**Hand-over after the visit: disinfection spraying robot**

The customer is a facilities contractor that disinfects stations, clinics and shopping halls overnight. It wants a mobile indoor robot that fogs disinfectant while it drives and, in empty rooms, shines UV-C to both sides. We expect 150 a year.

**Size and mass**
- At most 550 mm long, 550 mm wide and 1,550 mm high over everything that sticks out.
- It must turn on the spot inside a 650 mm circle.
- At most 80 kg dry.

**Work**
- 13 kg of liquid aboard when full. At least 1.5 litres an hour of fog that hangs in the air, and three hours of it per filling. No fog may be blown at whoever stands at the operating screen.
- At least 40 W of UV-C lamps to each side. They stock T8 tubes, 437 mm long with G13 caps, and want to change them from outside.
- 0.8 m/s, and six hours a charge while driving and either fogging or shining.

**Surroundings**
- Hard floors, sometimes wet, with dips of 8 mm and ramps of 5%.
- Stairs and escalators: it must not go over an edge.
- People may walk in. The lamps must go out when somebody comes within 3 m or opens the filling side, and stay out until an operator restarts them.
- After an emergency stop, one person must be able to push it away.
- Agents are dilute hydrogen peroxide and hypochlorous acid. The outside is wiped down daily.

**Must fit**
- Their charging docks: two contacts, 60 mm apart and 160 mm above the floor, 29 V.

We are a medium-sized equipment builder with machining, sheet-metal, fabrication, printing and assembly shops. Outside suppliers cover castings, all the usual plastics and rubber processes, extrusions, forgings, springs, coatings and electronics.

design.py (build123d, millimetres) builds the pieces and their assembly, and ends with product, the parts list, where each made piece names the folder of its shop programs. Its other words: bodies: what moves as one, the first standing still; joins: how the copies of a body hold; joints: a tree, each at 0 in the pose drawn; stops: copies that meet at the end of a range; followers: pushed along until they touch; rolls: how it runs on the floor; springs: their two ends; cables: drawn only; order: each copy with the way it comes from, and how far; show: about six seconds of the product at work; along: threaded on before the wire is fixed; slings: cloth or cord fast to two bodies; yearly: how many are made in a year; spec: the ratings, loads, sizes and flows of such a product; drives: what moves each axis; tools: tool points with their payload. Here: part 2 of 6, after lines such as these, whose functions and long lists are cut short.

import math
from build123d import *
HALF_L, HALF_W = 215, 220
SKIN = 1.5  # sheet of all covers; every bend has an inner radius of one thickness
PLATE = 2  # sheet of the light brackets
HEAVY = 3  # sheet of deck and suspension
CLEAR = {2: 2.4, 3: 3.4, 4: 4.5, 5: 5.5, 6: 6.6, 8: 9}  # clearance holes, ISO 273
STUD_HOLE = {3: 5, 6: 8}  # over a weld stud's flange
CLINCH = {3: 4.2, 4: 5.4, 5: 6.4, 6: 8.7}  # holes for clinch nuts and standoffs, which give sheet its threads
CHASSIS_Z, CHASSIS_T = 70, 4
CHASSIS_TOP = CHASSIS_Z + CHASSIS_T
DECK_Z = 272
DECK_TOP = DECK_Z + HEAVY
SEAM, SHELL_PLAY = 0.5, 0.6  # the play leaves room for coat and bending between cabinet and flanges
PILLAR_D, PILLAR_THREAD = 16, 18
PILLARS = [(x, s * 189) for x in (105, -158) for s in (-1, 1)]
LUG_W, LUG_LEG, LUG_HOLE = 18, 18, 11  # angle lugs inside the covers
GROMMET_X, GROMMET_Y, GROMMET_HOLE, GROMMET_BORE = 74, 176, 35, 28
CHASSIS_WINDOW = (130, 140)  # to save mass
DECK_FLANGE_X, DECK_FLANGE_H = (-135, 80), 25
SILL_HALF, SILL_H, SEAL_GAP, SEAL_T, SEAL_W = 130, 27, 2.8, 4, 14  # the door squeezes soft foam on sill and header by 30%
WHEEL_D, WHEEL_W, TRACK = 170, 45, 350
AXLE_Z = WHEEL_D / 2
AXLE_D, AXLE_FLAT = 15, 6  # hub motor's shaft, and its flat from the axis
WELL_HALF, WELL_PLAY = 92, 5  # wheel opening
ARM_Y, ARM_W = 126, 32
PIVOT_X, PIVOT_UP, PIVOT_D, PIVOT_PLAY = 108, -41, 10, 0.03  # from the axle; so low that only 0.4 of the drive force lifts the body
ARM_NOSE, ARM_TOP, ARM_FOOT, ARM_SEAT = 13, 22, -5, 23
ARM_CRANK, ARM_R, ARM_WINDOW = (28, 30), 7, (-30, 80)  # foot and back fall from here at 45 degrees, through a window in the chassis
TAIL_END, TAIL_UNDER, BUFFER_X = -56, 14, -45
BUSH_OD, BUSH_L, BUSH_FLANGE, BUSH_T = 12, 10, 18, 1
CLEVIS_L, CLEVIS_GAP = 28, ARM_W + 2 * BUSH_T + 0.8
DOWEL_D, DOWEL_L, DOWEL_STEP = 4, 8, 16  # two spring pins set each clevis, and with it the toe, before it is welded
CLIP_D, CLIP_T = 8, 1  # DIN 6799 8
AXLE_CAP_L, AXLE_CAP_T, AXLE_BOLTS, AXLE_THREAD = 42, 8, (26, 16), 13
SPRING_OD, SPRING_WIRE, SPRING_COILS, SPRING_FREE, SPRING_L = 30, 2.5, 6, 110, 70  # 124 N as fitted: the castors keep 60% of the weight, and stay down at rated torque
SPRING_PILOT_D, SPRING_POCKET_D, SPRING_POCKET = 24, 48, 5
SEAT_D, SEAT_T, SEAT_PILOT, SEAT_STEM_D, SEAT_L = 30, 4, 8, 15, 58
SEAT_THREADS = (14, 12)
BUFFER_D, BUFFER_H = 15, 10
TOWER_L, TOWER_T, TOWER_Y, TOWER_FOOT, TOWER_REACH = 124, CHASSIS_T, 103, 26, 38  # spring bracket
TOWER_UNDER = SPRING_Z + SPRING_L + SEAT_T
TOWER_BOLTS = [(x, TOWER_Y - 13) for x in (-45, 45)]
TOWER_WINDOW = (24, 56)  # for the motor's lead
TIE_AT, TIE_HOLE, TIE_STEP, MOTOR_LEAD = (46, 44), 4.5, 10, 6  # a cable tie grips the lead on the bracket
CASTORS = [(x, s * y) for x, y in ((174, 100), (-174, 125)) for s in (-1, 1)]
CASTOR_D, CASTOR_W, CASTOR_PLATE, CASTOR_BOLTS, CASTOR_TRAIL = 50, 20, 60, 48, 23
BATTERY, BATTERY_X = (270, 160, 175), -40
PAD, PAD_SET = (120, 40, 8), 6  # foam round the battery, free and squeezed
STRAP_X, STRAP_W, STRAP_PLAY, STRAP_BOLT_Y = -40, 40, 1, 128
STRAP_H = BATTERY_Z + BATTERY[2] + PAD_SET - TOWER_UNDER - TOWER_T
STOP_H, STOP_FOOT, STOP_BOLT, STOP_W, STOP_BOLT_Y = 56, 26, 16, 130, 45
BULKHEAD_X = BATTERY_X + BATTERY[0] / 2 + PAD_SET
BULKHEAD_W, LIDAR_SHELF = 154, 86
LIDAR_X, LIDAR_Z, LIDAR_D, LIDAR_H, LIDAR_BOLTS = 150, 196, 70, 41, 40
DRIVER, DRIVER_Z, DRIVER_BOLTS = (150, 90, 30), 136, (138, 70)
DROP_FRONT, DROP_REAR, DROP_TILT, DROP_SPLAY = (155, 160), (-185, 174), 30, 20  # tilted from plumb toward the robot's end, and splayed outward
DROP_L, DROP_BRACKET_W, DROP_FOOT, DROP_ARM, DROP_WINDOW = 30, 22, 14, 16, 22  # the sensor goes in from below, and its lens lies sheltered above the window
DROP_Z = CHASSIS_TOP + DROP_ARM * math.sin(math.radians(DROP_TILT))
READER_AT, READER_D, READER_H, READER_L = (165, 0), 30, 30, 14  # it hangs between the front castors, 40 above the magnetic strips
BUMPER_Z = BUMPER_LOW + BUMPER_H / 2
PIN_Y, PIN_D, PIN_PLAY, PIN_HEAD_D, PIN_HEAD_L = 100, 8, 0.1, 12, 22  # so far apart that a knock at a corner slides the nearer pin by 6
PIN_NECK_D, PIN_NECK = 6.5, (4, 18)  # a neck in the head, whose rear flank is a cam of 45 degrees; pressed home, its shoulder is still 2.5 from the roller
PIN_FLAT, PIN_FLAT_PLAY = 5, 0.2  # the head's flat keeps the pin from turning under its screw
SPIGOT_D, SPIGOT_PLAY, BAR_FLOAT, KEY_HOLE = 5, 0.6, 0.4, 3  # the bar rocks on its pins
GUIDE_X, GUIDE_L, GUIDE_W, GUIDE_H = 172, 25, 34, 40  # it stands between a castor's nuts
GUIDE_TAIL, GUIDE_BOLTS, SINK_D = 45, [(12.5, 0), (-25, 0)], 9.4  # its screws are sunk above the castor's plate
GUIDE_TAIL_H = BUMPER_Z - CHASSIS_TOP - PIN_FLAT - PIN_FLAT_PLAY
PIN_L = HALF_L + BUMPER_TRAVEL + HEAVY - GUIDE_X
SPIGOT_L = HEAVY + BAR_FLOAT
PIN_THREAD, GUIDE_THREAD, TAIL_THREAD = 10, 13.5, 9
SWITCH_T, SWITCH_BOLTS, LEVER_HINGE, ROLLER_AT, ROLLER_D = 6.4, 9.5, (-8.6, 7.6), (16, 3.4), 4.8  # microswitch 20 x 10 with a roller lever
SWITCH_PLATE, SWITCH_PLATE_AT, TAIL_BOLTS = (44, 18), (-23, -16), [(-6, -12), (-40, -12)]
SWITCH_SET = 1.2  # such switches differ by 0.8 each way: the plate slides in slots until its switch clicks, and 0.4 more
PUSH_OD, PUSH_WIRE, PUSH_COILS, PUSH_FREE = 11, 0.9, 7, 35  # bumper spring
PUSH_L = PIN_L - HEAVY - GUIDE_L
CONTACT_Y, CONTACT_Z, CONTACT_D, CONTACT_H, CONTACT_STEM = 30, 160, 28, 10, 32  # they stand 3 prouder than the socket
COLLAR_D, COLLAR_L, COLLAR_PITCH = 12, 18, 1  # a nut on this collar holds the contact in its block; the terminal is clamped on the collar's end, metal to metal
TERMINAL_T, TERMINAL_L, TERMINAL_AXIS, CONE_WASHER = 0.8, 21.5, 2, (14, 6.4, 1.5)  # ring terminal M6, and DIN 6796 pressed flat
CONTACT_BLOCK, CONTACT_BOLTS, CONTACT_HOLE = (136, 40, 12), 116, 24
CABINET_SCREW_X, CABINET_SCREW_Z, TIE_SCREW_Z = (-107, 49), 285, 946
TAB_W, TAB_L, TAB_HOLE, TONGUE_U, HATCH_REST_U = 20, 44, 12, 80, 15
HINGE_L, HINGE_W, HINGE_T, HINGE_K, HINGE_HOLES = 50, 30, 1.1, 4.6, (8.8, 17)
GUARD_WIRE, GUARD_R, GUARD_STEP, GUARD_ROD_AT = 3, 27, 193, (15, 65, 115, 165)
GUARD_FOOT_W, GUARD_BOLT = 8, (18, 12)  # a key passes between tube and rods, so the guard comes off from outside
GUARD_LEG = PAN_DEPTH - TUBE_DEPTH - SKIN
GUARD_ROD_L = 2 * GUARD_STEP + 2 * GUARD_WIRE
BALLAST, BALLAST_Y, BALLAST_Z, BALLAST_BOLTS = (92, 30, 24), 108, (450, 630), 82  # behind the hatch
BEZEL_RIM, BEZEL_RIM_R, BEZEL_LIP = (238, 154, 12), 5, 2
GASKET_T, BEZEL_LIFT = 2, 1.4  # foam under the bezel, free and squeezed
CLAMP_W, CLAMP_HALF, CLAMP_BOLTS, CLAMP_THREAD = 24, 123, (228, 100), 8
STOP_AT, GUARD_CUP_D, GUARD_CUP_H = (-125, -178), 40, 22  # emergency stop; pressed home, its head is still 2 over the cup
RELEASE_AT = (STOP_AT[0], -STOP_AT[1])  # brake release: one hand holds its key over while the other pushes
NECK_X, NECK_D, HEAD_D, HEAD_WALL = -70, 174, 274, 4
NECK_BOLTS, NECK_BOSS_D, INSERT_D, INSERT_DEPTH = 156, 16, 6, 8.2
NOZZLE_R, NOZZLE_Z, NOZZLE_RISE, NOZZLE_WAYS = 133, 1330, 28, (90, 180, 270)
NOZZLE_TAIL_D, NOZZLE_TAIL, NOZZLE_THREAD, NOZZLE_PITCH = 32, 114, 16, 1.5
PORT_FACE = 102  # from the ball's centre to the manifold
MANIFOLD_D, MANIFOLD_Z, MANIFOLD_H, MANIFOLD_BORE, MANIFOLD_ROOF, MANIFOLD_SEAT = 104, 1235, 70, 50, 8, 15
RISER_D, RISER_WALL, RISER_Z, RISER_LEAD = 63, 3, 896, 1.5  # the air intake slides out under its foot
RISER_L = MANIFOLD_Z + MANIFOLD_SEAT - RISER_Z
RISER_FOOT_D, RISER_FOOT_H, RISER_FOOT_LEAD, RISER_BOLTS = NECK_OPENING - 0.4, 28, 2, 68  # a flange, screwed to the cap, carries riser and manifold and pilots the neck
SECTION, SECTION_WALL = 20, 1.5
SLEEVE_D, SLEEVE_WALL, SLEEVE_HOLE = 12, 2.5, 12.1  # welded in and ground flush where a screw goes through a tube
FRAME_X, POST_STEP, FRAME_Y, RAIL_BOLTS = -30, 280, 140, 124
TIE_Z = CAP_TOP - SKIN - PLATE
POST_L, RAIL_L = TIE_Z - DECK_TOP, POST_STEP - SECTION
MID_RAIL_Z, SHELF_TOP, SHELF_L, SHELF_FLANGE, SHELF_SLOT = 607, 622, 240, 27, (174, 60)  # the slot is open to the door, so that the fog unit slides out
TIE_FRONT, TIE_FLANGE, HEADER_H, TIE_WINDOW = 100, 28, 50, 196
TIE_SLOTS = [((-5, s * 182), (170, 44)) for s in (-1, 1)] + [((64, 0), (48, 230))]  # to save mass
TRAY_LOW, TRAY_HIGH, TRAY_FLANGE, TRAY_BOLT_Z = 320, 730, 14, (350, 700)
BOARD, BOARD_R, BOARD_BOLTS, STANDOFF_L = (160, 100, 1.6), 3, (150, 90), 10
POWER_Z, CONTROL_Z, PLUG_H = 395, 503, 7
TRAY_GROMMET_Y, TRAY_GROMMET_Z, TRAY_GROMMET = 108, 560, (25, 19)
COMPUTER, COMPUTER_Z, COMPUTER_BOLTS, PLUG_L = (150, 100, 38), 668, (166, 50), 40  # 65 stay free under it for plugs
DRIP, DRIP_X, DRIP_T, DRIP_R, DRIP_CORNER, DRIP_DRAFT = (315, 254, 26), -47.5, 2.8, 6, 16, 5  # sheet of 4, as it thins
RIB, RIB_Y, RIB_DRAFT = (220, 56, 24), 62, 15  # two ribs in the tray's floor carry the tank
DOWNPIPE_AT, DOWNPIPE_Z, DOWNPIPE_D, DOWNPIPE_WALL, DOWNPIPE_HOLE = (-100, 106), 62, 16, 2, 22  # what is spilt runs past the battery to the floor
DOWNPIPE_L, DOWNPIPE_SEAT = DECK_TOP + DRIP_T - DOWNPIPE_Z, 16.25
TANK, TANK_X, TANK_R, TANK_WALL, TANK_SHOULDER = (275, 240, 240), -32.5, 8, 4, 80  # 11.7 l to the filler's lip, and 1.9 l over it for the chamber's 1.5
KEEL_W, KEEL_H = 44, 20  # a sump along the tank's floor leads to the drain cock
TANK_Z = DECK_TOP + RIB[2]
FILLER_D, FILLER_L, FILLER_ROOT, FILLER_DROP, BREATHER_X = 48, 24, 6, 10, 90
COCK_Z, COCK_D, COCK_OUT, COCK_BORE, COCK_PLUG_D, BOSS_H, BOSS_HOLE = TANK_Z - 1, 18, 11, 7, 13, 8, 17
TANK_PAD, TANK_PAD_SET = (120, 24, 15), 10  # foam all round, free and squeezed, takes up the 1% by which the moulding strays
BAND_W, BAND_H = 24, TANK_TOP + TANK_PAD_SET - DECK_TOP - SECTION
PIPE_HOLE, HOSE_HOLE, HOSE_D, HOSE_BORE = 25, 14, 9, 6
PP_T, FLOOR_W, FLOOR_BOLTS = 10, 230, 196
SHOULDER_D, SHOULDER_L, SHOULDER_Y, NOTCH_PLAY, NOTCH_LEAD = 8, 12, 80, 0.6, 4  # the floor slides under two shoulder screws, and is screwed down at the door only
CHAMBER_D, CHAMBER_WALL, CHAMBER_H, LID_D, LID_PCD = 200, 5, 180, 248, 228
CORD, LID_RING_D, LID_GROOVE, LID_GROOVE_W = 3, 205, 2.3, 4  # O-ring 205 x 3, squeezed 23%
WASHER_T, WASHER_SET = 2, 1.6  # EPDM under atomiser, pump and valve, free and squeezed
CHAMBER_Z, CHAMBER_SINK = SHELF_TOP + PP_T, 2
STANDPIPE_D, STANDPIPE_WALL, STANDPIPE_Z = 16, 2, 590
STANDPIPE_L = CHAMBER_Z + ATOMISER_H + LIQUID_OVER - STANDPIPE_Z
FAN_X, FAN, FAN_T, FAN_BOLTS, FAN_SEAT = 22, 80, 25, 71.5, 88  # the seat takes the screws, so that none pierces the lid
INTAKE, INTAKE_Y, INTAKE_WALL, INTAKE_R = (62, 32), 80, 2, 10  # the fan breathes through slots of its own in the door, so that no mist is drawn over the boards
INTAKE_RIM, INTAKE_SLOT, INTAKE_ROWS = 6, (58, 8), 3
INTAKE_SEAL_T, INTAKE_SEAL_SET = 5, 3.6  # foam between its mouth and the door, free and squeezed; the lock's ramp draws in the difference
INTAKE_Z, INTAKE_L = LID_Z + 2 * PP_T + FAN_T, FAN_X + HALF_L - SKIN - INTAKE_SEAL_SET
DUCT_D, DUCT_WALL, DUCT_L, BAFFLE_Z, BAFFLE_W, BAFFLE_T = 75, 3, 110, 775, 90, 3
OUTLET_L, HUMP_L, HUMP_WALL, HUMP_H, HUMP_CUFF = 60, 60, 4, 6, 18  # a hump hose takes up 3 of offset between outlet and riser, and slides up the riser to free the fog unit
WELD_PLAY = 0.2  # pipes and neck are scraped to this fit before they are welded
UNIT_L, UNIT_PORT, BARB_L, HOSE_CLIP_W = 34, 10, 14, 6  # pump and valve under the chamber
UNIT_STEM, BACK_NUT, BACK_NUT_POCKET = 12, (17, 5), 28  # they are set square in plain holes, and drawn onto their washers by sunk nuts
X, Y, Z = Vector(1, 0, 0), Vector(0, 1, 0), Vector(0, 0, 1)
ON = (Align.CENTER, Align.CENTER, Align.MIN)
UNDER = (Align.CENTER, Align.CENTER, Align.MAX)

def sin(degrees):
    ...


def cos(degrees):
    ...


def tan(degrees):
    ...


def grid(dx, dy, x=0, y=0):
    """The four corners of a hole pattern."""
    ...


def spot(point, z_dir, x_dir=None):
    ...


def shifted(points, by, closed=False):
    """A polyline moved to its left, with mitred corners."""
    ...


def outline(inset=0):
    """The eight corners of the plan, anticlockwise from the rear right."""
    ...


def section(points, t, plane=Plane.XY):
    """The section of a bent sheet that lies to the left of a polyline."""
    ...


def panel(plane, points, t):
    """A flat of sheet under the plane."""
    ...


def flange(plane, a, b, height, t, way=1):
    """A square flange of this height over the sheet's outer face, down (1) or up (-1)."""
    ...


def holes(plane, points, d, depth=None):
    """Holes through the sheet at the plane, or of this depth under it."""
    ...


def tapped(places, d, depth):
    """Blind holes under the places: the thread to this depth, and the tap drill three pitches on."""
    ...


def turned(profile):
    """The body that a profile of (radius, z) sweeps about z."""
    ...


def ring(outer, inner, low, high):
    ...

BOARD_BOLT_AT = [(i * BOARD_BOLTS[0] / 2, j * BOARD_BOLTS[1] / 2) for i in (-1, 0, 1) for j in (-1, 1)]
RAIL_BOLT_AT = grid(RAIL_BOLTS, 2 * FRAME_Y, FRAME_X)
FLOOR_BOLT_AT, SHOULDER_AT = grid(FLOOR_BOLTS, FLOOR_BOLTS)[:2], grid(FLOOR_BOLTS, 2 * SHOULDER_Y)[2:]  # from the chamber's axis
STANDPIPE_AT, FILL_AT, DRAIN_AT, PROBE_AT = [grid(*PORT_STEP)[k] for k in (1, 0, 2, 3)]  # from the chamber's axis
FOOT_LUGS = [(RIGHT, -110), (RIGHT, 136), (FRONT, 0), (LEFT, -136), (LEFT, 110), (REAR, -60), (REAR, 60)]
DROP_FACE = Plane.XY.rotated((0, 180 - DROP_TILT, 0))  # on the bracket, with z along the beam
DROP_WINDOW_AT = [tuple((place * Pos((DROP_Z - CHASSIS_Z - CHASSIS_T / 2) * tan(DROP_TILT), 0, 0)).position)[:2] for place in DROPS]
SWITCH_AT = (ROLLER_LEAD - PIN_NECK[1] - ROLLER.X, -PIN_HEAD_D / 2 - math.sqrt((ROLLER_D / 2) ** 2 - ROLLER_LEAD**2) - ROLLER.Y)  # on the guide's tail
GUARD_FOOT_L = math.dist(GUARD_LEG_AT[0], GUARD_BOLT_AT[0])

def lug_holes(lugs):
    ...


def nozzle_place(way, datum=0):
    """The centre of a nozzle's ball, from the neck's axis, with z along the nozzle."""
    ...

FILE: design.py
def make_guard_hoop():
    with BuildPart() as hoop:
        with BuildLine(Plane.XZ) as path:
            Line((-GUARD_R, -GUARD_LEG), (-GUARD_R, 0))
            ThreePointArc((-GUARD_R, 0), (0, GUARD_R), (GUARD_R, 0))
            Line((GUARD_R, 0), (GUARD_R, -GUARD_LEG))
        with BuildSketch(Plane((-GUARD_R, 0, -GUARD_LEG))):
            Circle(GUARD_WIRE / 2)
        sweep(path=path.line)
    return hoop.part


def make_guard_foot():
    """The origin lies under the hoop's leg that is welded on it."""
    with BuildPart() as foot:
        with BuildSketch():
            with Locations((GUARD_FOOT_L / 2, 0)):
                SlotCenterToCenter(GUARD_FOOT_L, GUARD_FOOT_W)
        extrude(amount=SKIN)
        holes(Plane.XY, [(GUARD_FOOT_L, 0)], CLEAR[3])
    return foot.part


def make_guard_rod():
    with BuildPart() as rod:
        Cylinder(GUARD_WIRE / 2, GUARD_ROD_L)
    return rod.part


# Chassis and suspension

def both(points):
    """The points and their mirror images on the right side."""
    return [(x, s * y) for s in (-1, 1) for x, y in points]


CASTOR_BOLT_AT = [p for x, y in CASTORS for p in grid(CASTOR_BOLTS, CASTOR_BOLTS, x, y)]
BACK_STOP_X = BATTERY_X - BATTERY[0] / 2 - PAD_SET
STOP_BOLT_AT = both([(BULKHEAD_X + PLATE - STOP_BOLT, STOP_BOLT_Y), (BACK_STOP_X - PLATE + STOP_BOLT, STOP_BOLT_Y)])
GUIDE_BOLT_AT = [(GUIDE_X + x, s * PIN_Y + y) for s in (-1, 1) for x, y in GUIDE_BOLTS]
TANK_STOP_X = TANK_X + TANK[0] / 2 + TANK_PAD_SET
TANK_STOP_BOLT_AT = both([(TANK_STOP_X + STOP_BOLT, STOP_BOLT_Y)])
DOWEL_AT = both([(PIVOT_X, ARM_Y + s * DOWEL_STEP / 2) for s in (-1, 1)])
BALLAST_AT = [(s * BALLAST_Y, z - TRAY_LOW) for s in (1, -1) for z in BALLAST_Z]  # on the electronics tray
BALLAST_BOLT_AT = [(x, y + s * BALLAST_BOLTS / 2) for x, y in BALLAST_AT for s in (-1, 1)]


def make_chassis():
    plan = Plane.XY
    with BuildPart() as chassis:
        with BuildSketch():
            Polygon(*outline(SKIN + SEAM), align=None)
            fillet(vertices(), 5)
        extrude(amount=CHASSIS_T)
        with BuildSketch():
            with Locations(*both([(0, TRACK / 2)])):
                Rectangle(2 * WELL_HALF, WHEEL_W + 2 * WELL_PLAY)
            with Locations(*both([(sum(ARM_WINDOW) / 2, ARM_Y + WELL_PLAY)])):  # the arm dips through here
                Rectangle(ARM_WINDOW[1] - ARM_WINDOW[0], ARM_W + 4 * WELL_PLAY)
            with Locations(*both([(0, TOWER_Y)])):  # and the motor's lead here
                Rectangle(TOWER_WINDOW[0], TOWER_FOOT)
            with Locations((BATTERY_X, 0)):
                Rectangle(*CHASSIS_WINDOW)
            fillet(vertices(), 2)
        extrude(amount=CHASSIS_T, mode=Mode.SUBTRACT)
        holes(plan, CASTOR_BOLT_AT, CLINCH[6])
        holes(plan, both([(BUFFER_X, ARM_Y)]), CLEAR[4])
        holes(plan, PILLARS, CLEAR[8])
        holes(plan, both(TOWER_BOLTS), CLEAR[6])
        holes(plan, STOP_BOLT_AT, CLEAR[5])
        with Locations(*[spot((x, y, 0), -Z) for x, y in GUIDE_BOLT_AT]):
            CounterSinkHole(CLEAR[4] / 2, SINK_D / 2, CHASSIS_T + 1, 90)
        holes(plan, lug_holes(FOOT_LUGS), CLEAR[4])
        holes(plan, DOWEL_AT, DOWEL_D)
        holes(plan, [DOWNPIPE_AT], DOWNPIPE_HOLE)
        holes(plan, DROP_WINDOW_AT, DROP_WINDOW)
        holes(plan, [READER_AT], 12.2)
    return chassis.part


def make_deck():
    corners, back = outline(SKIN + SHELL_PLAY), 2 * HEAVY
    wide, sill = HALF_W - SKIN - SHELL_PLAY, HALF_L - SKIN - SEAL_GAP
    (start, end), top = DECK_FLANGE_X, Plane.XY.offset(HEAVY)
    with BuildPart() as deck:
        with BuildSketch():
            Polygon(*corners, align=None)
            fillet(vertices(), 5)
            with Locations(*both([((start + end) / 2, HALF_W)])):  # room for the flanges and their reliefs
                Rectangle(end - start + back, 2 * (HALF_W - wide + back), mode=Mode.SUBTRACT)
            with Locations((-HALF_L, 0)):
                Rectangle(2 * (HALF_L - sill + back), 2 * SILL_HALF + back, mode=Mode.SUBTRACT)
        extrude(amount=HEAVY)
        flange(top, (start, back - wide), (end, back - wide), DECK_FLANGE_H, HEAVY, -1)
        flange(top, (end, wide - back), (start, wide - back), DECK_FLANGE_H, HEAVY, -1)
        flange(top, (back - sill, SILL_HALF), (back - sill, -SILL_HALF), SILL_H, HEAVY, -1)
        for s in (-1, 1):
            holes(Plane.XZ.offset(s * wide), [(x, CABINET_SCREW_Z - DECK_Z) for x in CABINET_SCREW_X], CLINCH[4])
        holes(top, PILLARS, CLEAR[8])
        holes(top, [DOWNPIPE_AT], DOWNPIPE_D + 0.5)  # it locates the drip tray
        holes(top, RAIL_BOLT_AT, CLINCH[6])
        holes(top, TANK_STOP_BOLT_AT, CLEAR[5])
        holes(top, both([(GROMMET_X, GROMMET_Y)]), GROMMET_HOLE + 0.1)
    return deck.part


def make_pillar():
    length = DECK_Z - CHASSIS_TOP
    with BuildPart() as pillar:
        Cylinder(PILLAR_D / 2, length, align=ON)
        chamfer(edges().filter_by(GeomType.CIRCLE), 0.5)
        tapped([Pos(0, 0, length), Rot(180, 0, 0)], 8, PILLAR_THREAD)
    return pillar.part


def make_lug():
    """An angle: one leg is welded to a cover or the deck at z = 0, the one for the screw lies at y = 0."""
    with BuildPart() as lug:
        extrude(section([(0, -LUG_LEG), (0, 0), (-LUG_LEG, 0)], PLATE, Plane.YZ), amount=LUG_W / 2, both=True)
        holes(Plane.XZ, [(0, -LUG_HOLE)], CLINCH[4])
    return lug.part


def make_drop_bracket():
    """The origin lies under the sensor's head; the foot is welded on the chassis."""
    half, knee, low = DROP_BRACKET_W / 2, -DROP_ARM * cos(DROP_TILT), CHASSIS_TOP - DROP_Z
    with BuildPart() as bracket:
        extrude(section([(knee - DROP_FOOT, low), (knee, low), (half * cos(DROP_TILT), half * sin(DROP_TILT))], PLATE, Plane.XZ), amount=half, both=True)
        holes(DROP_FACE, [(0, 0)], 12.2)
    return bracket.part


def arm_outline():
    """The arm's flank, from the axle: a tail over the lower buffer, the shaft's seat, and a crank down to the pivot."""
    half, low, high = AXLE_D / 2 + 0.05, PIVOT_UP - ARM_NOSE, PIVOT_UP + ARM_NOSE
    belly = [(ARM_CRANK[0], ARM_FOOT), (ARM_CRANK[0] + ARM_FOOT - low, low)]
    back = [(ARM_CRANK[1] + ARM_TOP - high, high), (ARM_CRANK[1], ARM_TOP)]
    with BuildSketch(Plane.XZ) as flank:
        Polygon((TAIL_END, ARM_TOP), (TAIL_END, TAIL_UNDER), (-ARM_SEAT, TAIL_UNDER), (-ARM_SEAT, ARM_FOOT), *belly, (PIVOT_X, low), (PIVOT_X, high), *back, align=None)
        fillet([vertices().sort_by_distance(corner)[0] for corner in [(-ARM_SEAT, TAIL_UNDER), *belly, *back]], ARM_R)
        fillet(vertices().group_by(Axis.X)[0], 3)
        with Locations((PIVOT_X, PIVOT_UP)):
            Circle(ARM_NOSE)
        with Locations((0, -half)):
            SlotCenterToCenter(2 * half, 2 * half, rotation=90, mode=Mode.SUBTRACT)
    return flank.sketch


def make_swing_arm():
    """The origin lies on the axle."""
    with BuildPart() as arm:
        extrude(arm_outline(), amount=ARM_W / 2, both=True)
        holes(Plane.XZ.offset(ARM_W / 2), [(PIVOT_X, PIVOT_UP)], BUSH_OD, ARM_W)
        chamfer(edges().filter_by(GeomType.CIRCLE).filter_by(lambda e: abs(e.radius - BUSH_OD / 2) < 0.01), 0.4)
        add(ring(SPRING_POCKET_D, SPRING_PILOT_D, ARM_TOP - SPRING_POCKET, ARM_TOP), mode=Mode.SUBTRACT)
        tapped([spot((x, y, ARM_FOOT), -Z) for x, y in grid(*AXLE_BOLTS)], 5, AXLE_THREAD)
    return arm.part


def make_axle_cap():
    with BuildPart() as cap:
        with BuildSketch():
            RectangleRounded(AXLE_CAP_L, ARM_W, 3)
        extrude(amount=-AXLE_CAP_T)
        holes(Plane.XY, grid(*AXLE_BOLTS), CLEAR[5], AXLE_CAP_T)
    return cap.part


def make_clevis():
    """It hangs under the chassis; z points down from there."""
    half, high = CLEVIS_GAP / 2 + HEAVY, CHASSIS_Z - AXLE_Z - PIVOT_UP
    with BuildPart() as clevis:
        extrude(section([(-half, high + ARM_NOSE), (-half, 0), (half, 0), (half, high + ARM_NOSE)], HEAVY, Plane.YZ), amount=CLEVIS_L / 2, both=True)
        fillet(edges().filter_by(Axis.Y).group_by(Axis.Z)[-1], 12)
        holes(Plane.XZ.offset(half), [(0, high)], PIVOT_D, 2 * half)
        holes(Plane.XY, [(0, s * DOWEL_STEP / 2) for s in (-1, 1)], DOWEL_D)
    return clevis.part


PIVOT_GRIP = CLEVIS_GAP + 2 * HEAVY + 0.6


def pivot_profile():
    r, groove = (PIVOT_D - PIVOT_PLAY) / 2, -PIVOT_GRIP - CLIP_T - 0.1
    return [(0, 2), (6.5, 2), (7, 1.5), (7, 0), (r, 0), (r, -PIVOT_GRIP), (CLIP_D / 2, -PIVOT_GRIP), (CLIP_D / 2, groove), (r, groove), (r, groove - 2), (r - 1, groove - 3), (0, groove - 3)]


def make_pivot_pin():
    with BuildPart() as pin:
        add(turned(pivot_profile()))
    return pin.part


def make_spring_bracket():
    """The spring bracket; the origin lies under its web, in line with the axle."""
    top = TOWER_UNDER - CHASSIS_TOP
    with BuildPart() as tower:
        extrude(section([(TOWER_T - TOWER_FOOT, 0), (TOWER_T, 0), (TOWER_T, top), (TOWER_REACH, top)], TOWER_T, Plane.YZ), amount=TOWER_L / 2, both=True)
        holes(Plane.XY, [(x, y - TOWER_Y) for x, y in TOWER_BOLTS], CLINCH[6])
        holes(Plane.XY.offset(top), [(0, ARM_Y - TOWER_Y)], CLEAR[6])
        holes(Plane.XY.offset(top), [(s * STRAP_X, STRAP_BOLT_Y - TOWER_Y) for s in (-1, 1)], CLINCH[5])
        holes(Plane.XZ, grid(2 * TIE_AT[0], TIE_STEP, 0, TIE_AT[1]), TIE_HOLE)
        with BuildSketch(Plane.XZ):
            RectangleRounded(TOWER_WINDOW[0], 2 * TOWER_WINDOW[1], 8)
        extrude(amount=TOWER_FOOT, both=True, mode=Mode.SUBTRACT)
    return tower.part


def seat_profile():
    stem, pilot = SEAT_STEM_D / 2, SPRING_PILOT_D / 2
    return [(0, 0), (SEAT_D / 2, 0), (SEAT_D / 2, -SEAT_T), (pilot, -SEAT_T), (pilot, -SEAT_PILOT), (stem, -SEAT_PILOT - pilot + stem), (stem, -SEAT_L), (0, -SEAT_L)]


def make_spring_seat():
    with BuildPart() as seat:
        add(turned(seat_profile()))
        tapped([Pos(0, 0, 0)], 6, SEAT_THREADS[0])
        tapped([spot((0, 0, -SEAT_L), -Z)], 4, SEAT_THREADS[1])
    return seat.part


def make_wheel_spring():
    with BuildPart() as spring:
        add(ring(SPRING_OD, SPRING_OD - 2 * SPRING_WIRE, 0, SPRING_L))
    return spring.part


def make_bulkhead():
    """Stops the battery in front, and carries the wheel driver and the lidar."""
    top = LIDAR_Z - CHASSIS_TOP - PLATE
    with BuildPart() as bulkhead:
        extrude(section([(PLATE - STOP_FOOT, 0), (PLATE, 0), (PLATE, top), (LIDAR_SHELF, top)], PLATE, Plane.XZ), amount=BULKHEAD_W / 2, both=True)
        holes(Plane.XY, [(PLATE - STOP_BOLT, s * STOP_BOLT_Y) for s in (-1, 1)], CLINCH[5])
        holes(Plane.YZ, grid(*DRIVER_BOLTS, 0, DRIVER_Z - CHASSIS_TOP), CLINCH[4])
        holes(Plane.XY.offset(top), grid(LIDAR_BOLTS, LIDAR_BOLTS, LIDAR_X - BULKHEAD_X), CLEAR[3])
    return bulkhead.part


def make_battery_stop():
    with BuildPart() as stop:
        extrude(section([(-PLATE, STOP_H), (-PLATE, 0), (STOP_FOOT - PLATE, 0)], PLATE, Plane.XZ), amount=STOP_W / 2, both=True)
        holes(Plane.XY, [(STOP_BOLT - PLATE, s * STOP_BOLT_Y) for s in (-1, 1)], CLINCH[5])
    return stop.part


def hat(half, high, foot, t, wide, bolt, d):
    """A strap over a box of this half width and height, with a screw in each foot."""
    with BuildPart() as strap:
        extrude(section([(-foot, 0), (-half, 0), (-half, high), (half, high), (half, 0), (foot, 0)], t, Plane.YZ), amount=wide / 2, both=True)
        holes(Plane.XY, [(0, s * bolt) for s in (-1, 1)], CLEAR[d])
    return strap.part


def make_battery_strap():
    return hat(BATTERY[1] / 2 + STRAP_PLAY, STRAP_H, STRAP_BOLT_Y + 10, PLATE, STRAP_W, STRAP_BOLT_Y, 5)


def foam_pad(size):
    with BuildPart() as pad:
        with BuildSketch():
            RectangleRounded(*size[:2], 3)
        extrude(amount=size[2])
    return pad.part


def make_pad():
    return foam_pad(PAD)


def make_tank_pad():
    return foam_pad(TANK_PAD)


def bumper_pin_profile():
    r, head, neck, spigot = (PIN_D - PIN_PLAY) / 2, PIN_HEAD_D / 2, PIN_NECK_D / 2, SPIGOT_D / 2
    return [(0, PIN_L), (spigot, PIN_L), (spigot, PIN_L - SPIGOT_L), (r, PIN_L - SPIGOT_L), (r, 0), (head, 0), (head, -PIN_NECK[0]), (neck, -PIN_NECK[0]),
            (neck, head - neck - PIN_NECK[1]), (head, -PIN_NECK[1]), (head, -PIN_HEAD_L), (0, -PIN_HEAD_L)]


def make_bumper_pin():
    with BuildPart() as pin:
        add(turned(bumper_pin_profile()))
        tapped([Pos(0, 0, PIN_L)], 3, PIN_THREAD)
        with Locations((PIN_FLAT, 0, 0)):
            Box(PIN_HEAD_D, PIN_HEAD_D, PIN_HEAD_L, align=(Align.MIN, Align.CENTER, Align.MAX), mode=Mode.SUBTRACT)
    return pin.part


def make_bumper_guide():
    """The origin lies under the pin, at the guide's rear face; the tail carries the switch plate, and the flat of the pin's head."""
    with BuildPart() as guide:
        Box(GUIDE_L, GUIDE_W, GUIDE_H, align=(Align.MIN, Align.CENTER, Align.MIN))
        Box(GUIDE_TAIL, GUIDE_W, GUIDE_TAIL_H, align=(Align.MAX, Align.CENTER, Align.MIN))
        holes(Plane.YZ.offset(GUIDE_L), [(0, BUMPER_Z - CHASSIS_TOP)], PIN_D, GUIDE_L)
        tapped([spot((x, y, 0), -Z) for x, y in GUIDE_BOLTS], 4, GUIDE_THREAD)
        tapped([Pos(x, y, GUIDE_TAIL_H) for x, y in TAIL_BOLTS], 3, TAIL_THREAD)
    return guide.part


def make_switch_plate():
    """The origin lies under the pin, at the guide's rear face."""
    with BuildPart() as plate:
        with BuildSketch():
            with Locations(SWITCH_PLATE_AT):
                RectangleRounded(*SWITCH_PLATE, 2)
            with Locations(*TAIL_BOLTS):
                SlotCenterToCenter(2 * SWITCH_SET, CLEAR[3], rotation=90, mode=Mode.SUBTRACT)
        extrude(amount=PLATE)
        holes(Plane.XY, [(SWITCH_AT[0] + s * SWITCH_BOLTS / 2, SWITCH_AT[1]) for s in (-1, 1)], 2)
    return plate.part


def make_bumper_spring():
    with BuildPart() as spring:
        add(ring(PUSH_OD, PUSH_OD - 2 * PUSH_WIRE, 0, PUSH_L))
    return spring.part


def make_contact_block():
    with BuildPart() as block:
        with BuildSketch():
            RectangleRounded(*CONTACT_BLOCK[:2], 4)
        extrude(amount=-CONTACT_BLOCK[2])
        holes(Plane.XY, [(s * CONTACT_Y, 0) for s in (-1, 1)], COLLAR_D + 0.2, CONTACT_BLOCK[2])
        holes(Plane.XY, [(s * CONTACT_BOLTS / 2, 0) for s in (-1, 1)], 4, CONTACT_BLOCK[2])
    return block.part


def contact_profile():
    r, collar = CONTACT_D / 2, COLLAR_D / 2
    return [(0, CONTACT_H), (r - 2, CONTACT_H), (r, CONTACT_H - 2), (r, 0), (collar, 0), (collar, 0.6 - COLLAR_L), (collar - 0.6, -COLLAR_L), (3, -COLLAR_L),
            (3, 0.7 - CONTACT_STEM), (2.3, -CONTACT_STEM), (0, -CONTACT_STEM)]


def make_contact():
    with BuildPart() as contact:
        add(turned(contact_profile()))
    return contact.part


# Frame

def box_tube(length):
    with BuildSketch() as wall:
        RectangleRounded(SECTION, SECTION, SECTION_WALL + 1)
        RectangleRounded(SECTION - 2 * SECTION_WALL, SECTION - 2 * SECTION_WALL, 1, mode=Mode.SUBTRACT)
    extrude(wall.sketch, amount=length)


def make_post():
    with BuildPart() as post:
        box_tube(POST_L)
        holes(Plane.YZ.offset(SECTION / 2), [(0, z - DECK_TOP) for z in TRAY_BOLT_Z], SLEEVE_HOLE, SECTION)
    return post.part


def make_rail():
    with BuildPart() as rail:
        box_tube(RAIL_L)
        holes(Plane.YZ.offset(SECTION / 2), [(0, (RAIL_L + s * RAIL_BOLTS) / 2) for s in (-1, 0, 1)], SLEEVE_HOLE, SECTION)  # the middle hole takes the tank strap's sleeve, or stays open as a vent
    return rail.part


def make_sleeve():
    return pipe(SLEEVE_D, SLEEVE_WALL, SECTION)


def make_threaded_sleeve():
    return pipe(SLEEVE_D, (SLEEVE_D - 6) / 2, SECTION)


def make_shelf():
    half = FRAME_Y - SECTION / 2 - 0.1
    with BuildPart() as shelf:
        extrude(section([(half, -SHELF_FLANGE), (half, 0), (-half, 0), (-half, -SHELF_FLANGE)], PLATE, Plane.YZ), amount=SHELF_L / 2, both=True)
        with BuildSketch():
            with Locations((SHELF_SLOT[1], 0)):
                RectangleRounded(SHELF_L, SHELF_SLOT[0], 10, align=(Align.MAX, Align.CENTER))
        extrude(amount=-PLATE, mode=Mode.SUBTRACT)
        holes(Plane.XY, FLOOR_BOLT_AT, CLEAR[5])
        holes(Plane.XY, SHOULDER_AT, 6.2)  # close, so that the shoulders seat
        holes(Plane.XZ.offset(half), [(s * RAIL_BOLTS / 2, MID_RAIL_Z - SHELF_TOP) for s in (-1, 1)], CLEAR[6], 2 * half)
    return shelf.part


def make_top_plate():
    corners, back = outline(SKIN + SHELL_PLAY), 2 * PLATE
    wide, header, start = HALF_W - SKIN - SHELL_PLAY - back, HALF_L - SKIN - SEAL_GAP - back, corners[1][0] + 5
    with BuildPart() as plate:
        panel(Plane.XY, [(-header, SILL_HALF), (-header, -SILL_HALF), (start, -FRAME_Y - SECTION), (start, -wide), (TIE_FRONT, -wide), (TIE_FRONT, wide), (start, wide), (start, FRAME_Y + SECTION)], PLATE)
        flange(Plane.XY, (start, -wide), (TIE_FRONT, -wide), TIE_FLANGE, PLATE)
        flange(Plane.XY, (TIE_FRONT, wide), (start, wide), TIE_FLANGE, PLATE)
        flange(Plane.XY, (-header, SILL_HALF), (-header, -SILL_HALF), HEADER_H, PLATE)
        with BuildSketch():
            with Locations((NECK_X, 0)):
                RectangleRounded(TIE_WINDOW, TIE_WINDOW, 10)
            for middle, size in TIE_SLOTS:
                with Locations(middle):
                    RectangleRounded(*size, 10)
        extrude(amount=-PLATE, mode=Mode.SUBTRACT)
        holes(Plane.XY, RAIL_BOLT_AT, STUD_HOLE[6])
        holes(Plane.XY, [STOP_AT, RELEASE_AT], GUARD_CUP_D - 6)
        holes(Plane.XZ.offset(HALF_W), [(x, TIE_SCREW_Z - TIE_Z - PLATE) for x in CABINET_SCREW_X], CLINCH[4], 2 * HALF_W)
    return plate.part

def make_electronics_tray():
    """The electronics tray, seen from the front: x to the robot's left, y up from its lower edge."""
    high = TRAY_HIGH - TRAY_LOW
    with BuildPart() as tray:
        extrude(section([(0, TRAY_FLANGE), (0, 0), (high, 0), (high, TRAY_FLANGE)], PLATE, Plane.YZ), amount=FRAME_Y + SECTION / 2, both=True)
        holes(Plane.XY, [(s * FRAME_Y, z - TRAY_LOW) for z in TRAY_BOLT_Z for s in (-1, 1)], CLEAR[6])
        holes(Plane.XY, [(x, y + z - TRAY_LOW) for z in (POWER_Z, CONTROL_Z) for x, y in BOARD_BOLT_AT], CLINCH[3])
        holes(Plane.XY, grid(*COMPUTER_BOLTS, 0, COMPUTER_Z - TRAY_LOW) + BALLAST_BOLT_AT, CLINCH[4])
        holes(Plane.XY, [(s * TRAY_GROMMET_Y, TRAY_GROMMET_Z - TRAY_LOW) for s in (-1, 1)], TRAY_GROMMET[0] + 0.1)
    return tray.part


def bare_board():
    with BuildPart() as board:
        with BuildSketch():
            RectangleRounded(*BOARD[:2], BOARD_R)
        extrude(amount=BOARD[2])
        holes(Plane.XY, BOARD_BOLT_AT, 3.2)
    return board.part


def make_power_board():
    return bare_board()


def make_control_board():
    return bare_board()


def make_tab():
    """Welded behind the edge of hatch or cabinet, half of it standing out."""
    with BuildPart() as tab:
        with BuildSketch():
            RectangleRounded(TAB_W, TAB_L, 3)
        extrude(amount=-SKIN)
        holes(Plane.XY, [(0, -TAB_HOLE)], CLINCH[3])
    return tab.part


def make_screen_clamp():
    deep, tip = BEZEL_RIM[2] + SKIN, -SKIN - BEZEL_LIFT
    with BuildPart() as clamp:
        extrude(section([(-CLAMP_HALF, tip), (-CLAMP_HALF, -deep), (CLAMP_HALF, -deep), (CLAMP_HALF, tip)], SKIN, Plane.XZ), amount=CLAMP_W / 2, both=True)
        holes(Plane.XY.offset(-deep), [(s * CLAMP_BOLTS[0] / 2, 0) for s in (-1, 1)], CLEAR[3])
    return clamp.part


def make_door_seal():
    with BuildPart() as seal:
        with BuildSketch():
            RectangleRounded(2 * SILL_HALF, SEAL_W, 1)
        extrude(amount=SEAL_T)
    return seal.part


# Fog unit

def drip_body(wall, high=DRIP[2]):
    inset, grow = DRIP[2] * tan(DRIP_DRAFT) + wall * tan(45 - DRIP_DRAFT / 2), wall * tan(45 - RIB_DRAFT / 2)
    floor = Plane.XY.offset(wall)
    with BuildPart() as rib:
        with BuildSketch(floor):
            RectangleRounded(RIB[0] + 2 * grow, RIB[1] + 2 * grow, DRIP_CORNER + grow)
        extrude(amount=RIB[2] - DRIP_T, taper=RIB_DRAFT)
        fillet(edges().group_by(Axis.Z)[-1], DRIP_R - DRIP_T + wall)
    with BuildPart() as body:
        with BuildSketch(floor):
            RectangleRounded(DRIP[0] - 2 * inset, DRIP[1] - 2 * inset, DRIP_CORNER - wall)
        extrude(amount=high - wall, taper=-DRIP_DRAFT)
        with Locations(*both([(TANK_X - DRIP_X, RIB_Y)])):
            add(rib.part, mode=Mode.SUBTRACT)
        fillet(edges().group_by(Axis.Z)[0], DRIP_R - wall)
    return body.part


def make_drip_tray():
    with BuildPart() as tray:
        add(drip_body(0))
        add(drip_body(DRIP_T), mode=Mode.SUBTRACT)
        holes(Plane((-DRIP_X, 0, DRIP_T)), [DOWNPIPE_AT], DOWNPIPE_SEAT, DRIP_T)
    return tray.part


def make_downpipe():
    return pipe(DOWNPIPE_D, DOWNPIPE_WALL, DOWNPIPE_L)


FILLER = Pos((TANK_SHOULDER - TANK[0]) / 2, 0, TANK[2] - TANK_SHOULDER / 2) * Rot(0, -45, 0) * Pos(-FILLER_DROP, 0, 0)
TANK_OUTLET = Plane((-TANK[0] / 2, 0, COCK_Z - TANK_Z), -Y, -X)
TANK_PORTS = [((x + FRAME_X - TANK_X, y), d) for (x, y), d in ((STANDPIPE_AT, PIPE_HOLE), (FILL_AT, HOSE_HOLE), (DRAIN_AT, HOSE_HOLE), (PROBE_AT, HOSE_HOLE))] + [((BREATHER_X, 0), HOSE_HOLE)]


def tank_body(wall):
    long, wide, high = TANK
    corners = [(-long / 2, 0), (long / 2, 0), (long / 2, high), (TANK_SHOULDER - long / 2, high), (-long / 2, high - TANK_SHOULDER)]
    with BuildPart() as body:
        with BuildSketch(Plane.XZ):
            Polygon(*shifted(corners, wall, closed=True), align=None)
        extrude(amount=wide / 2 - wall, both=True)
        with Locations((0, 0, wall)):
            Box(long - 2 * wall, KEEL_W - 2 * wall, KEEL_H, align=UNDER)
        root = edges().filter_by(Axis.X).group_by(Axis.Z)[1].sort_by(Axis.Y)[1:3]
        fillet(root, TANK_R + wall)
        blends = faces().filter_by(GeomType.CYLINDER).edges().filter_by(Axis.X)
        fillet(edges() - blends, TANK_R - wall)
        with Locations(FILLER * Pos(0, 0, -2 * TANK_WALL)):
            Cylinder(FILLER_D / 2 - wall, FILLER_L + 2 * TANK_WALL - wall, align=ON)
        fillet(edges().filter_by(GeomType.CIRCLE).sort_by(lambda e: (e.arc_center - FILLER.position).length)[0], FILLER_ROOT + wall)
    return body.part


def make_tank():
    with BuildPart() as tank:
        add(tank_body(0))
        add(tank_body(TANK_WALL), mode=Mode.SUBTRACT)
        holes(Plane(FILLER).offset(FILLER_L), [(0, 0)], FILLER_D - 2 * TANK_WALL, 2 * TANK_WALL)
        holes(TANK_OUTLET, [(0, 0)], BOSS_HOLE, 2 * TANK_WALL)
        for point, d in TANK_PORTS:
            holes(Plane.XY.offset(TANK[2]), [point], d, 2 * TANK_WALL)
    return tank.part


def make_tank_strap():
    return hat(TANK[1] / 2 + TANK_PAD_SET, BAND_H, FRAME_Y + SECTION / 2, SKIN, BAND_W, FRAME_Y, 6)


def make_tank_bar():
    """Stops the tank behind, from post to post."""
    with BuildPart() as bar:
        with BuildSketch():
            RectangleRounded(2 * FRAME_Y + SECTION, BAND_W, 3)
        extrude(amount=HEAVY)
        holes(Plane.XY, [(s * FRAME_Y, 0) for s in (-1, 1)], CLEAR[6])
    return bar.part


def make_chamber_floor():
    with BuildPart() as floor:
        with BuildSketch():
            RectangleRounded(FLOOR_W, FLOOR_W, 12)
            with Locations(*[(FLOOR_W / 2, y) for x, y in SHOULDER_AT]):
                SlotCenterToCenter(FLOOR_W - FLOOR_BOLTS, SHOULDER_D + NOTCH_PLAY, mode=Mode.SUBTRACT)
            chamfer(vertices().group_by(Axis.X)[-1].sort_by(Axis.Y)[1:-1], NOTCH_LEAD)
        extrude(amount=-PP_T)
        holes(Plane.XY, FLOOR_BOLT_AT, INSERT_D, PP_T)
        holes(Plane.XY, [STANDPIPE_AT], STANDPIPE_D + WELD_PLAY, PP_T)
        holes(Plane.XY, [FILL_AT, DRAIN_AT], 13.5, PP_T)  # clears G1/4
        holes(Plane.XY, [FILL_AT, DRAIN_AT], BACK_NUT_POCKET, BACK_NUT[1])
        holes(Plane.XY, [(0, 0)], 16.4, PP_T)
        add(ring(CHAMBER_D + WELD_PLAY, CHAMBER_D - 2 * CHAMBER_WALL - WELD_PLAY, -CHAMBER_SINK, 0), mode=Mode.SUBTRACT)  # locates the wall
    return floor.part


def pipe(d, wall, length):
    with BuildPart() as tube:
        Cylinder(d / 2, length, align=ON)
        Cylinder(d / 2 - wall, length, align=ON, mode=Mode.SUBTRACT)
    return tube.part


def make_chamber_wall():
    return pipe(CHAMBER_D, CHAMBER_WALL, CHAMBER_H + CHAMBER_SINK)


def make_standpipe():
    return pipe(STANDPIPE_D, STANDPIPE_WALL, STANDPIPE_L)


def make_air_duct():
    return pipe(DUCT_D, DUCT_WALL, DUCT_L)


def fog_pipe(length, end):
    """A pipe with a lead-in for the hump hose at its lower (0) or upper (-1) end."""
    with BuildPart() as tube:
        add(pipe(RISER_D, RISER_WALL, length))
        chamfer(edges().filter_by(GeomType.CIRCLE).group_by(Axis.Z)[end].sort_by(SortBy.RADIUS)[-1], RISER_LEAD)
    return tube.part


def make_riser():
    return fog_pipe(RISER_L, 0)


def make_outlet():
    return fog_pipe(OUTLET_L, -1)


LID_BOLT_AT = [(LID_PCD / 2 * cos(a), LID_PCD / 2 * sin(a)) for a in range(30, 360, 60)]


def make_chamber_flange():
    with BuildPart() as rim:
        add(ring(LID_D, CHAMBER_D + WELD_PLAY, 0, PP_T))
        add(ring(LID_RING_D + 2 * LID_GROOVE_W, LID_RING_D, PP_T - LID_GROOVE, PP_T), mode=Mode.SUBTRACT)
        holes(Plane.XY.offset(PP_T), LID_BOLT_AT, INSERT_D, PP_T)
    return rim.part


def make_chamber_lid():
    top = Plane.XY.offset(PP_T)
    with BuildPart() as lid:
        Cylinder(LID_D / 2, PP_T, align=ON)
        holes(top, LID_BOLT_AT, CLEAR[5], PP_T)
        holes(top, [(NECK_X - FRAME_X, 0)], RISER_D + WELD_PLAY, PP_T)
        holes(top, [(FAN_X - FRAME_X, 0)], DUCT_D + WELD_PLAY, PP_T)
    return lid.part


def make_fan_seat():
    top = Plane.XY.offset(PP_T)
    with BuildPart() as seat:
        with BuildSketch():
            RectangleRounded(FAN_SEAT, FAN_SEAT, 8)
        extrude(amount=PP_T)
        holes(top, [(0, 0)], DUCT_D + WELD_PLAY, PP_T)
        holes(top, grid(FAN_BOLTS, FAN_BOLTS), 4, PP_T)
    return seat.part


INTAKE_END = Plane((-INTAKE_L, INTAKE_Y, INTAKE[1] / 2), -Y, -X)


def intake_body(wall):
    """A hood over the fan, and a bend round the riser to the door; the origin lies on the fan."""
    half = INTAKE[0] / 2 - wall
    with BuildPart() as body:
        with BuildSketch(Plane.XY.offset(wall)):
            Polygon((half, 0), (half, INTAKE_Y + half), (-INTAKE_L, INTAKE_Y + half), (-INTAKE_L, INTAKE_Y - half), (-half, INTAKE_Y - half), (-half, 0), align=None)
            fillet(vertices().sort_by_distance((-half, INTAKE_Y - half))[0], INTAKE_R + wall)
            fillet(vertices().sort_by_distance((half, INTAKE_Y + half))[0], INTAKE_R + INTAKE[0] - wall)
            Circle(FAN / 2 - wall)
        extrude(amount=INTAKE[1] - 2 * wall)
    return body.part


def intake_rim():
    RectangleRounded(INTAKE[0] + 2 * INTAKE_RIM, INTAKE[1] + 2 * INTAKE_RIM, INTAKE_RIM)
    Rectangle(INTAKE[0] - 2 * INTAKE_WALL, INTAKE[1] - 2 * INTAKE_WALL, mode=Mode.SUBTRACT)


def make_air_intake():
    with BuildPart() as intake:
        add(intake_body(0))
        with BuildSketch():
            RectangleRounded(FAN + 4, FAN + 4, 6)
        extrude(amount=INTAKE_WALL)
        with BuildSketch(INTAKE_END):
            intake_rim()
        extrude(amount=-INTAKE_WALL)
        add(intake_body(INTAKE_WALL), mode=Mode.SUBTRACT)
        holes(Plane.XY.offset(INTAKE_WALL), [(0, 0)], DUCT_D, INTAKE_WALL)
        holes(Plane.XY.offset(INTAKE_WALL), grid(FAN_BOLTS, FAN_BOLTS), CLEAR[4], INTAKE_WALL)  # 80 mm fan
    return intake.part


def make_intake_seal():
    with BuildPart() as seal:
        with BuildSketch():
            intake_rim()
        extrude(amount=INTAKE_SEAL_T)
    return seal.part


def make_baffle():
    """Hangs on the air duct under the riser, and sends large drops back."""
    reach = FAN_X - NECK_X
    with BuildPart() as baffle:
        with BuildSketch():
            with Locations((-reach, 0)):
                Circle(BAFFLE_W / 2)
            with Locations((-10, 0)):
                Rectangle(reach - 10, BAFFLE_W, align=(Align.MAX, Align.CENTER))
            Circle((DUCT_D + WELD_PLAY) / 2, mode=Mode.SUBTRACT)
        extrude(amount=BAFFLE_T)
    return baffle.part


def make_riser_flange():
    """It is welded on the riser in a jig, which sets the manifold's height and the way that its ports face."""
    with BuildPart() as foot:
        add(ring(RISER_FOOT_D, RISER_D + WELD_PLAY, 0, RISER_FOOT_H))
        chamfer(edges().filter_by(GeomType.CIRCLE).group_by(Axis.Z)[-1].sort_by(SortBy.RADIUS)[-1], RISER_FOOT_LEAD)
        holes(Plane.XY.offset(RISER_FOOT_H), grid(RISER_BOLTS, RISER_BOLTS), INSERT_D, RISER_FOOT_H)
    return foot.part


def manifold_cone(height):
    """The radius of the manifold's cone, which stands square to the nozzles."""
    port_r, port_z = NOZZLE_R - PORT_FACE * cos(NOZZLE_RISE), NOZZLE_Z - MANIFOLD_Z - PORT_FACE * sin(NOZZLE_RISE)
    return port_r - (height - port_z) * tan(NOZZLE_RISE)


MANIFOLD_KNEE = (manifold_cone(0) - MANIFOLD_D / 2) / tan(NOZZLE_RISE)
PORT_LEAD, PORT_THREAD, PORT_DEPTH = 1.5, 20, 30


def make_manifold():
    out, seat, bore = MANIFOLD_D / 2, (RISER_D + WELD_PLAY) / 2, MANIFOLD_BORE / 2
    roof = MANIFOLD_H - MANIFOLD_ROOF
    with BuildPart() as manifold:
        add(turned([(seat + 1, 0), (out, 0), (out, MANIFOLD_KNEE), (manifold_cone(MANIFOLD_H), MANIFOLD_H), (0, MANIFOLD_H), (0, roof), (bore, roof), (bore, MANIFOLD_SEAT), (seat, MANIFOLD_SEAT), (seat, 1)]))
        for way in NOZZLE_WAYS:
            port = Plane(nozzle_place(way, MANIFOLD_Z)).offset(-PORT_FACE)
            holes(port, [(0, 0)], NOZZLE_TAIL_D + 0.5, PORT_LEAD)
            holes(port, [(0, 0)], NOZZLE_TAIL_D, PORT_THREAD)
            holes(port, [(0, 0)], NOZZLE_TAIL_D - NOZZLE_PITCH, PORT_DEPTH)
    return manifold.part


# Standard parts

BUTTON = {3: (5.7, 1.65, 2), 4: (7.6, 2.2, 2.5), 5: (9.5, 2.75, 3), 6: (10.5, 3.3, 4), 8: (14, 4.4, 5)}  # ISO 7380: head, height, key
CAP_HEAD = {2: (3.8, 1.5), 4: (7, 3), 5: (8.5, 4), 6: (10, 5)}  # ISO 4762: head, key
NUT = {3: (5.5, 2.4, 4), 4: (7, 3.2, 5), 6: (10, 5.2, 7)}  # ISO 10511: across flats, height of the hexagon and in all
CLINCH_BODY = {3: (6.3, 1.5), 4: (7.9, 2), 5: (8.7, 2), 6: (11, 4)}
SUNK_HEAD = {4: (8.96, 2.5)}  # ISO 10642: head, key
WASHER = {3: (7, 3.2, 0.5), 5: (10, 5.3, 1), 6: (12, 6.4, 1.6)}  # ISO 7089
PANEL_NUT = {8: (13, 4), 12: (14, 2), 16: (19, 2.5), 19: (22, 3)}  # pitch 1


def hexagon(across, low, high, mode=Mode.ADD):
    with BuildSketch(Plane.XY.offset(low)) as sketch:
        RegularPolygon(across / 2, 6, major_radius=False)
    extrude(sketch.sketch, amount=high - low, mode=mode)


def shank(d, length):
    return [(d / 2, 0), (d / 2, 0.1 * d - length), (0.4 * d, -length), (0, -length)]


def make_button_screw(d, length):
    head, high, key = BUTTON[d]
    with BuildPart() as screw:
        with BuildSketch(Plane.XZ):
            with BuildLine():
                Polyline((head / 2, 0.15 * high), (head / 2, 0), *shank(d, length), (0, high), (0.21 * head, high))
                RadiusArc((0.21 * head, high), (head / 2, 0.15 * high), 0.6 * head)
            make_face()
        revolve(axis=Axis.Z)
        hexagon(key, 0.4 * high, high, Mode.SUBTRACT)
    return screw.part


def make_cap_screw(d, length):
    head, key = CAP_HEAD[d]
    with BuildPart() as screw:
        add(turned([(0, d), (0.45 * head, d), (head / 2, 0.9 * d), (head / 2, 0), *shank(d, length)]))
        hexagon(key, 0.45 * d, d, Mode.SUBTRACT)
    return screw.part


def make_sunk_screw(d, length):
    head, key = SUNK_HEAD[d]
    with BuildPart() as screw:
        add(turned([(0, 0), (head / 2, 0), (d / 2, (d - head) / 2), *shank(d, length)[1:]]))
        hexagon(key, -0.4 * d, 0, Mode.SUBTRACT)
    return screw.part


def make_shoulder_screw():
    """ISO 7379, M6; the shoulder stands on z = 0."""
    top = SHOULDER_L + 5.5
    with BuildPart() as screw:
        add(turned([(0, top), (6, top), (6.5, top - 0.5), (6.5, SHOULDER_L), (SHOULDER_D / 2, SHOULDER_L), (SHOULDER_D / 2, 0), *shank(6, 11)]))
        hexagon(4, top - 3.3, top, Mode.SUBTRACT)
    return screw.part


def hex_nut(d, across, high):
    with BuildPart() as nut:
        hexagon(across, 0, high)
        holes(Plane.XY.offset(high), [(0, 0)], d, high)
    return nut.part


def make_lock_nut(d):
    across, high, whole = NUT[d]
    with BuildPart() as nut:
        add(hex_nut(d, across, high))
        add(turned([(d / 2, high), (0.47 * across, high), (0.4 * across, whole), (d / 2, whole)]))
    return nut.part


def make_washer(d):
    outer, inner, thick = WASHER[d]
    return ring(outer, inner, 0, thick)


def make_spring_washer():
    return ring(*CONE_WASHER[:2], 0, CONE_WASHER[2])


def make_ring_terminal():
    """The ring lies on z = 0, and the wire leaves along x."""
    with BuildPart() as terminal:
        with BuildSketch():
            Circle(6)
            Rectangle(12, 4, align=(Align.MIN, Align.CENTER))
            Circle(3.2, mode=Mode.SUBTRACT)
        extrude(amount=TERMINAL_T)
        add(spot((0, 0, TERMINAL_AXIS), X) * ring(4.9, 3, 11, TERMINAL_L))
    return terminal.part


def make_weld_stud(d, length):
    return turned([(0, 0), (d / 2 + 0.75, 0), (d / 2 + 0.75, 1), (d / 2, 1), (d / 2, length - 0.3), (d / 2 - 0.3, length), (0, length)])


def make_standoff():
    return ring(CLINCH[3], 3, 0, STANDOFF_L)


def make_clinch_nut(d):
    hole, (body, high) = CLINCH[d], CLINCH_BODY[d]
    return turned([(d / 2, -0.9), (hole / 2, -0.9), (hole / 2, 0), (body / 2, 0), (body / 2, high), (d / 2, high)])


def make_insert():
    return ring(INSERT_D, 5, -7, 0)


def make_clip():
    with BuildPart() as clip:
        add(ring(2 * CLIP_D, CLIP_D, 0, CLIP_T))
        Box(CLIP_D + 1, 0.82 * CLIP_D, CLIP_T, align=(Align.MIN, Align.CENTER, Align.MIN), mode=Mode.SUBTRACT)
    return clip.part


def make_spring_pin():
    return ring(DOWEL_D, 0.6 * DOWEL_D, 0, DOWEL_L)


def make_bush():
    bore, out = PIVOT_D / 2, BUSH_OD / 2
    return turned([(bore, BUSH_T), (BUSH_FLANGE / 2, BUSH_T), (BUSH_FLANGE / 2, 0), (out, 0), (out, BUSH_T - BUSH_L + 0.8), (out - 0.45, BUSH_T - BUSH_L), (bore, BUSH_T - BUSH_L)])


def make_rivet():
    grip = SKIN + HINGE_T
    return turned([(0, 0.4), (1, 0.4), (1, 1.3), (2.3, 1.05), (3.35, 0.45), (3.35, 0), (1.6, 0), (1.6, -grip), (2.3, -grip - 0.3), (2.3, -grip - 1.5), (1.7, -grip - 3.2), (0, -grip - 4.4)])


def make_grommet(hole, bore, t):
    out, barb, lip = hole / 2 + 3.5, hole / 2 + 0.06 * hole, 2.2
    return turned([(bore / 2, lip), (out - 1, lip), (out, 0), (hole / 2, 0), (hole / 2, -t), (barb, -t), (hole / 2, -t - lip), (bore / 2, -t - lip)])


def make_o_ring(bore):
    with BuildPart() as o_ring:
        Torus((bore + CORD) / 2, CORD / 2)
    return o_ring.part


def make_sealing_washer(outer, bore):
    return ring(outer, bore, 0, WASHER_T)


def make_buffer_stud():
    return turned([(0, -1.5), (BUFFER_D / 2, -1.5), (BUFFER_D / 2, 0), (2, 0), (2, 10), (0, 10)])


def make_buffer():
    return turned([(0, -1.5), (BUFFER_D / 2, -1.5), (0.42 * BUFFER_D, -BUFFER_H), (0, -BUFFER_H)])


def make_hose(length, d=HOSE_D, bore=HOSE_BORE):
    return ring(d, bore, -length, 0)


def make_hose_clip(d, wide=HOSE_CLIP_W):
    """A spring band with two ears, a little tighter than its hose."""
    with BuildPart() as clip:
        add(ring(d + 1, d - 0.4, -wide / 2, wide / 2))
        with PolarLocations(d / 2, 2, -25, 100):
            Box(5, 0.7, wide / 2, align=(Align.MIN, Align.CENTER, Align.CENTER))
    return clip.part
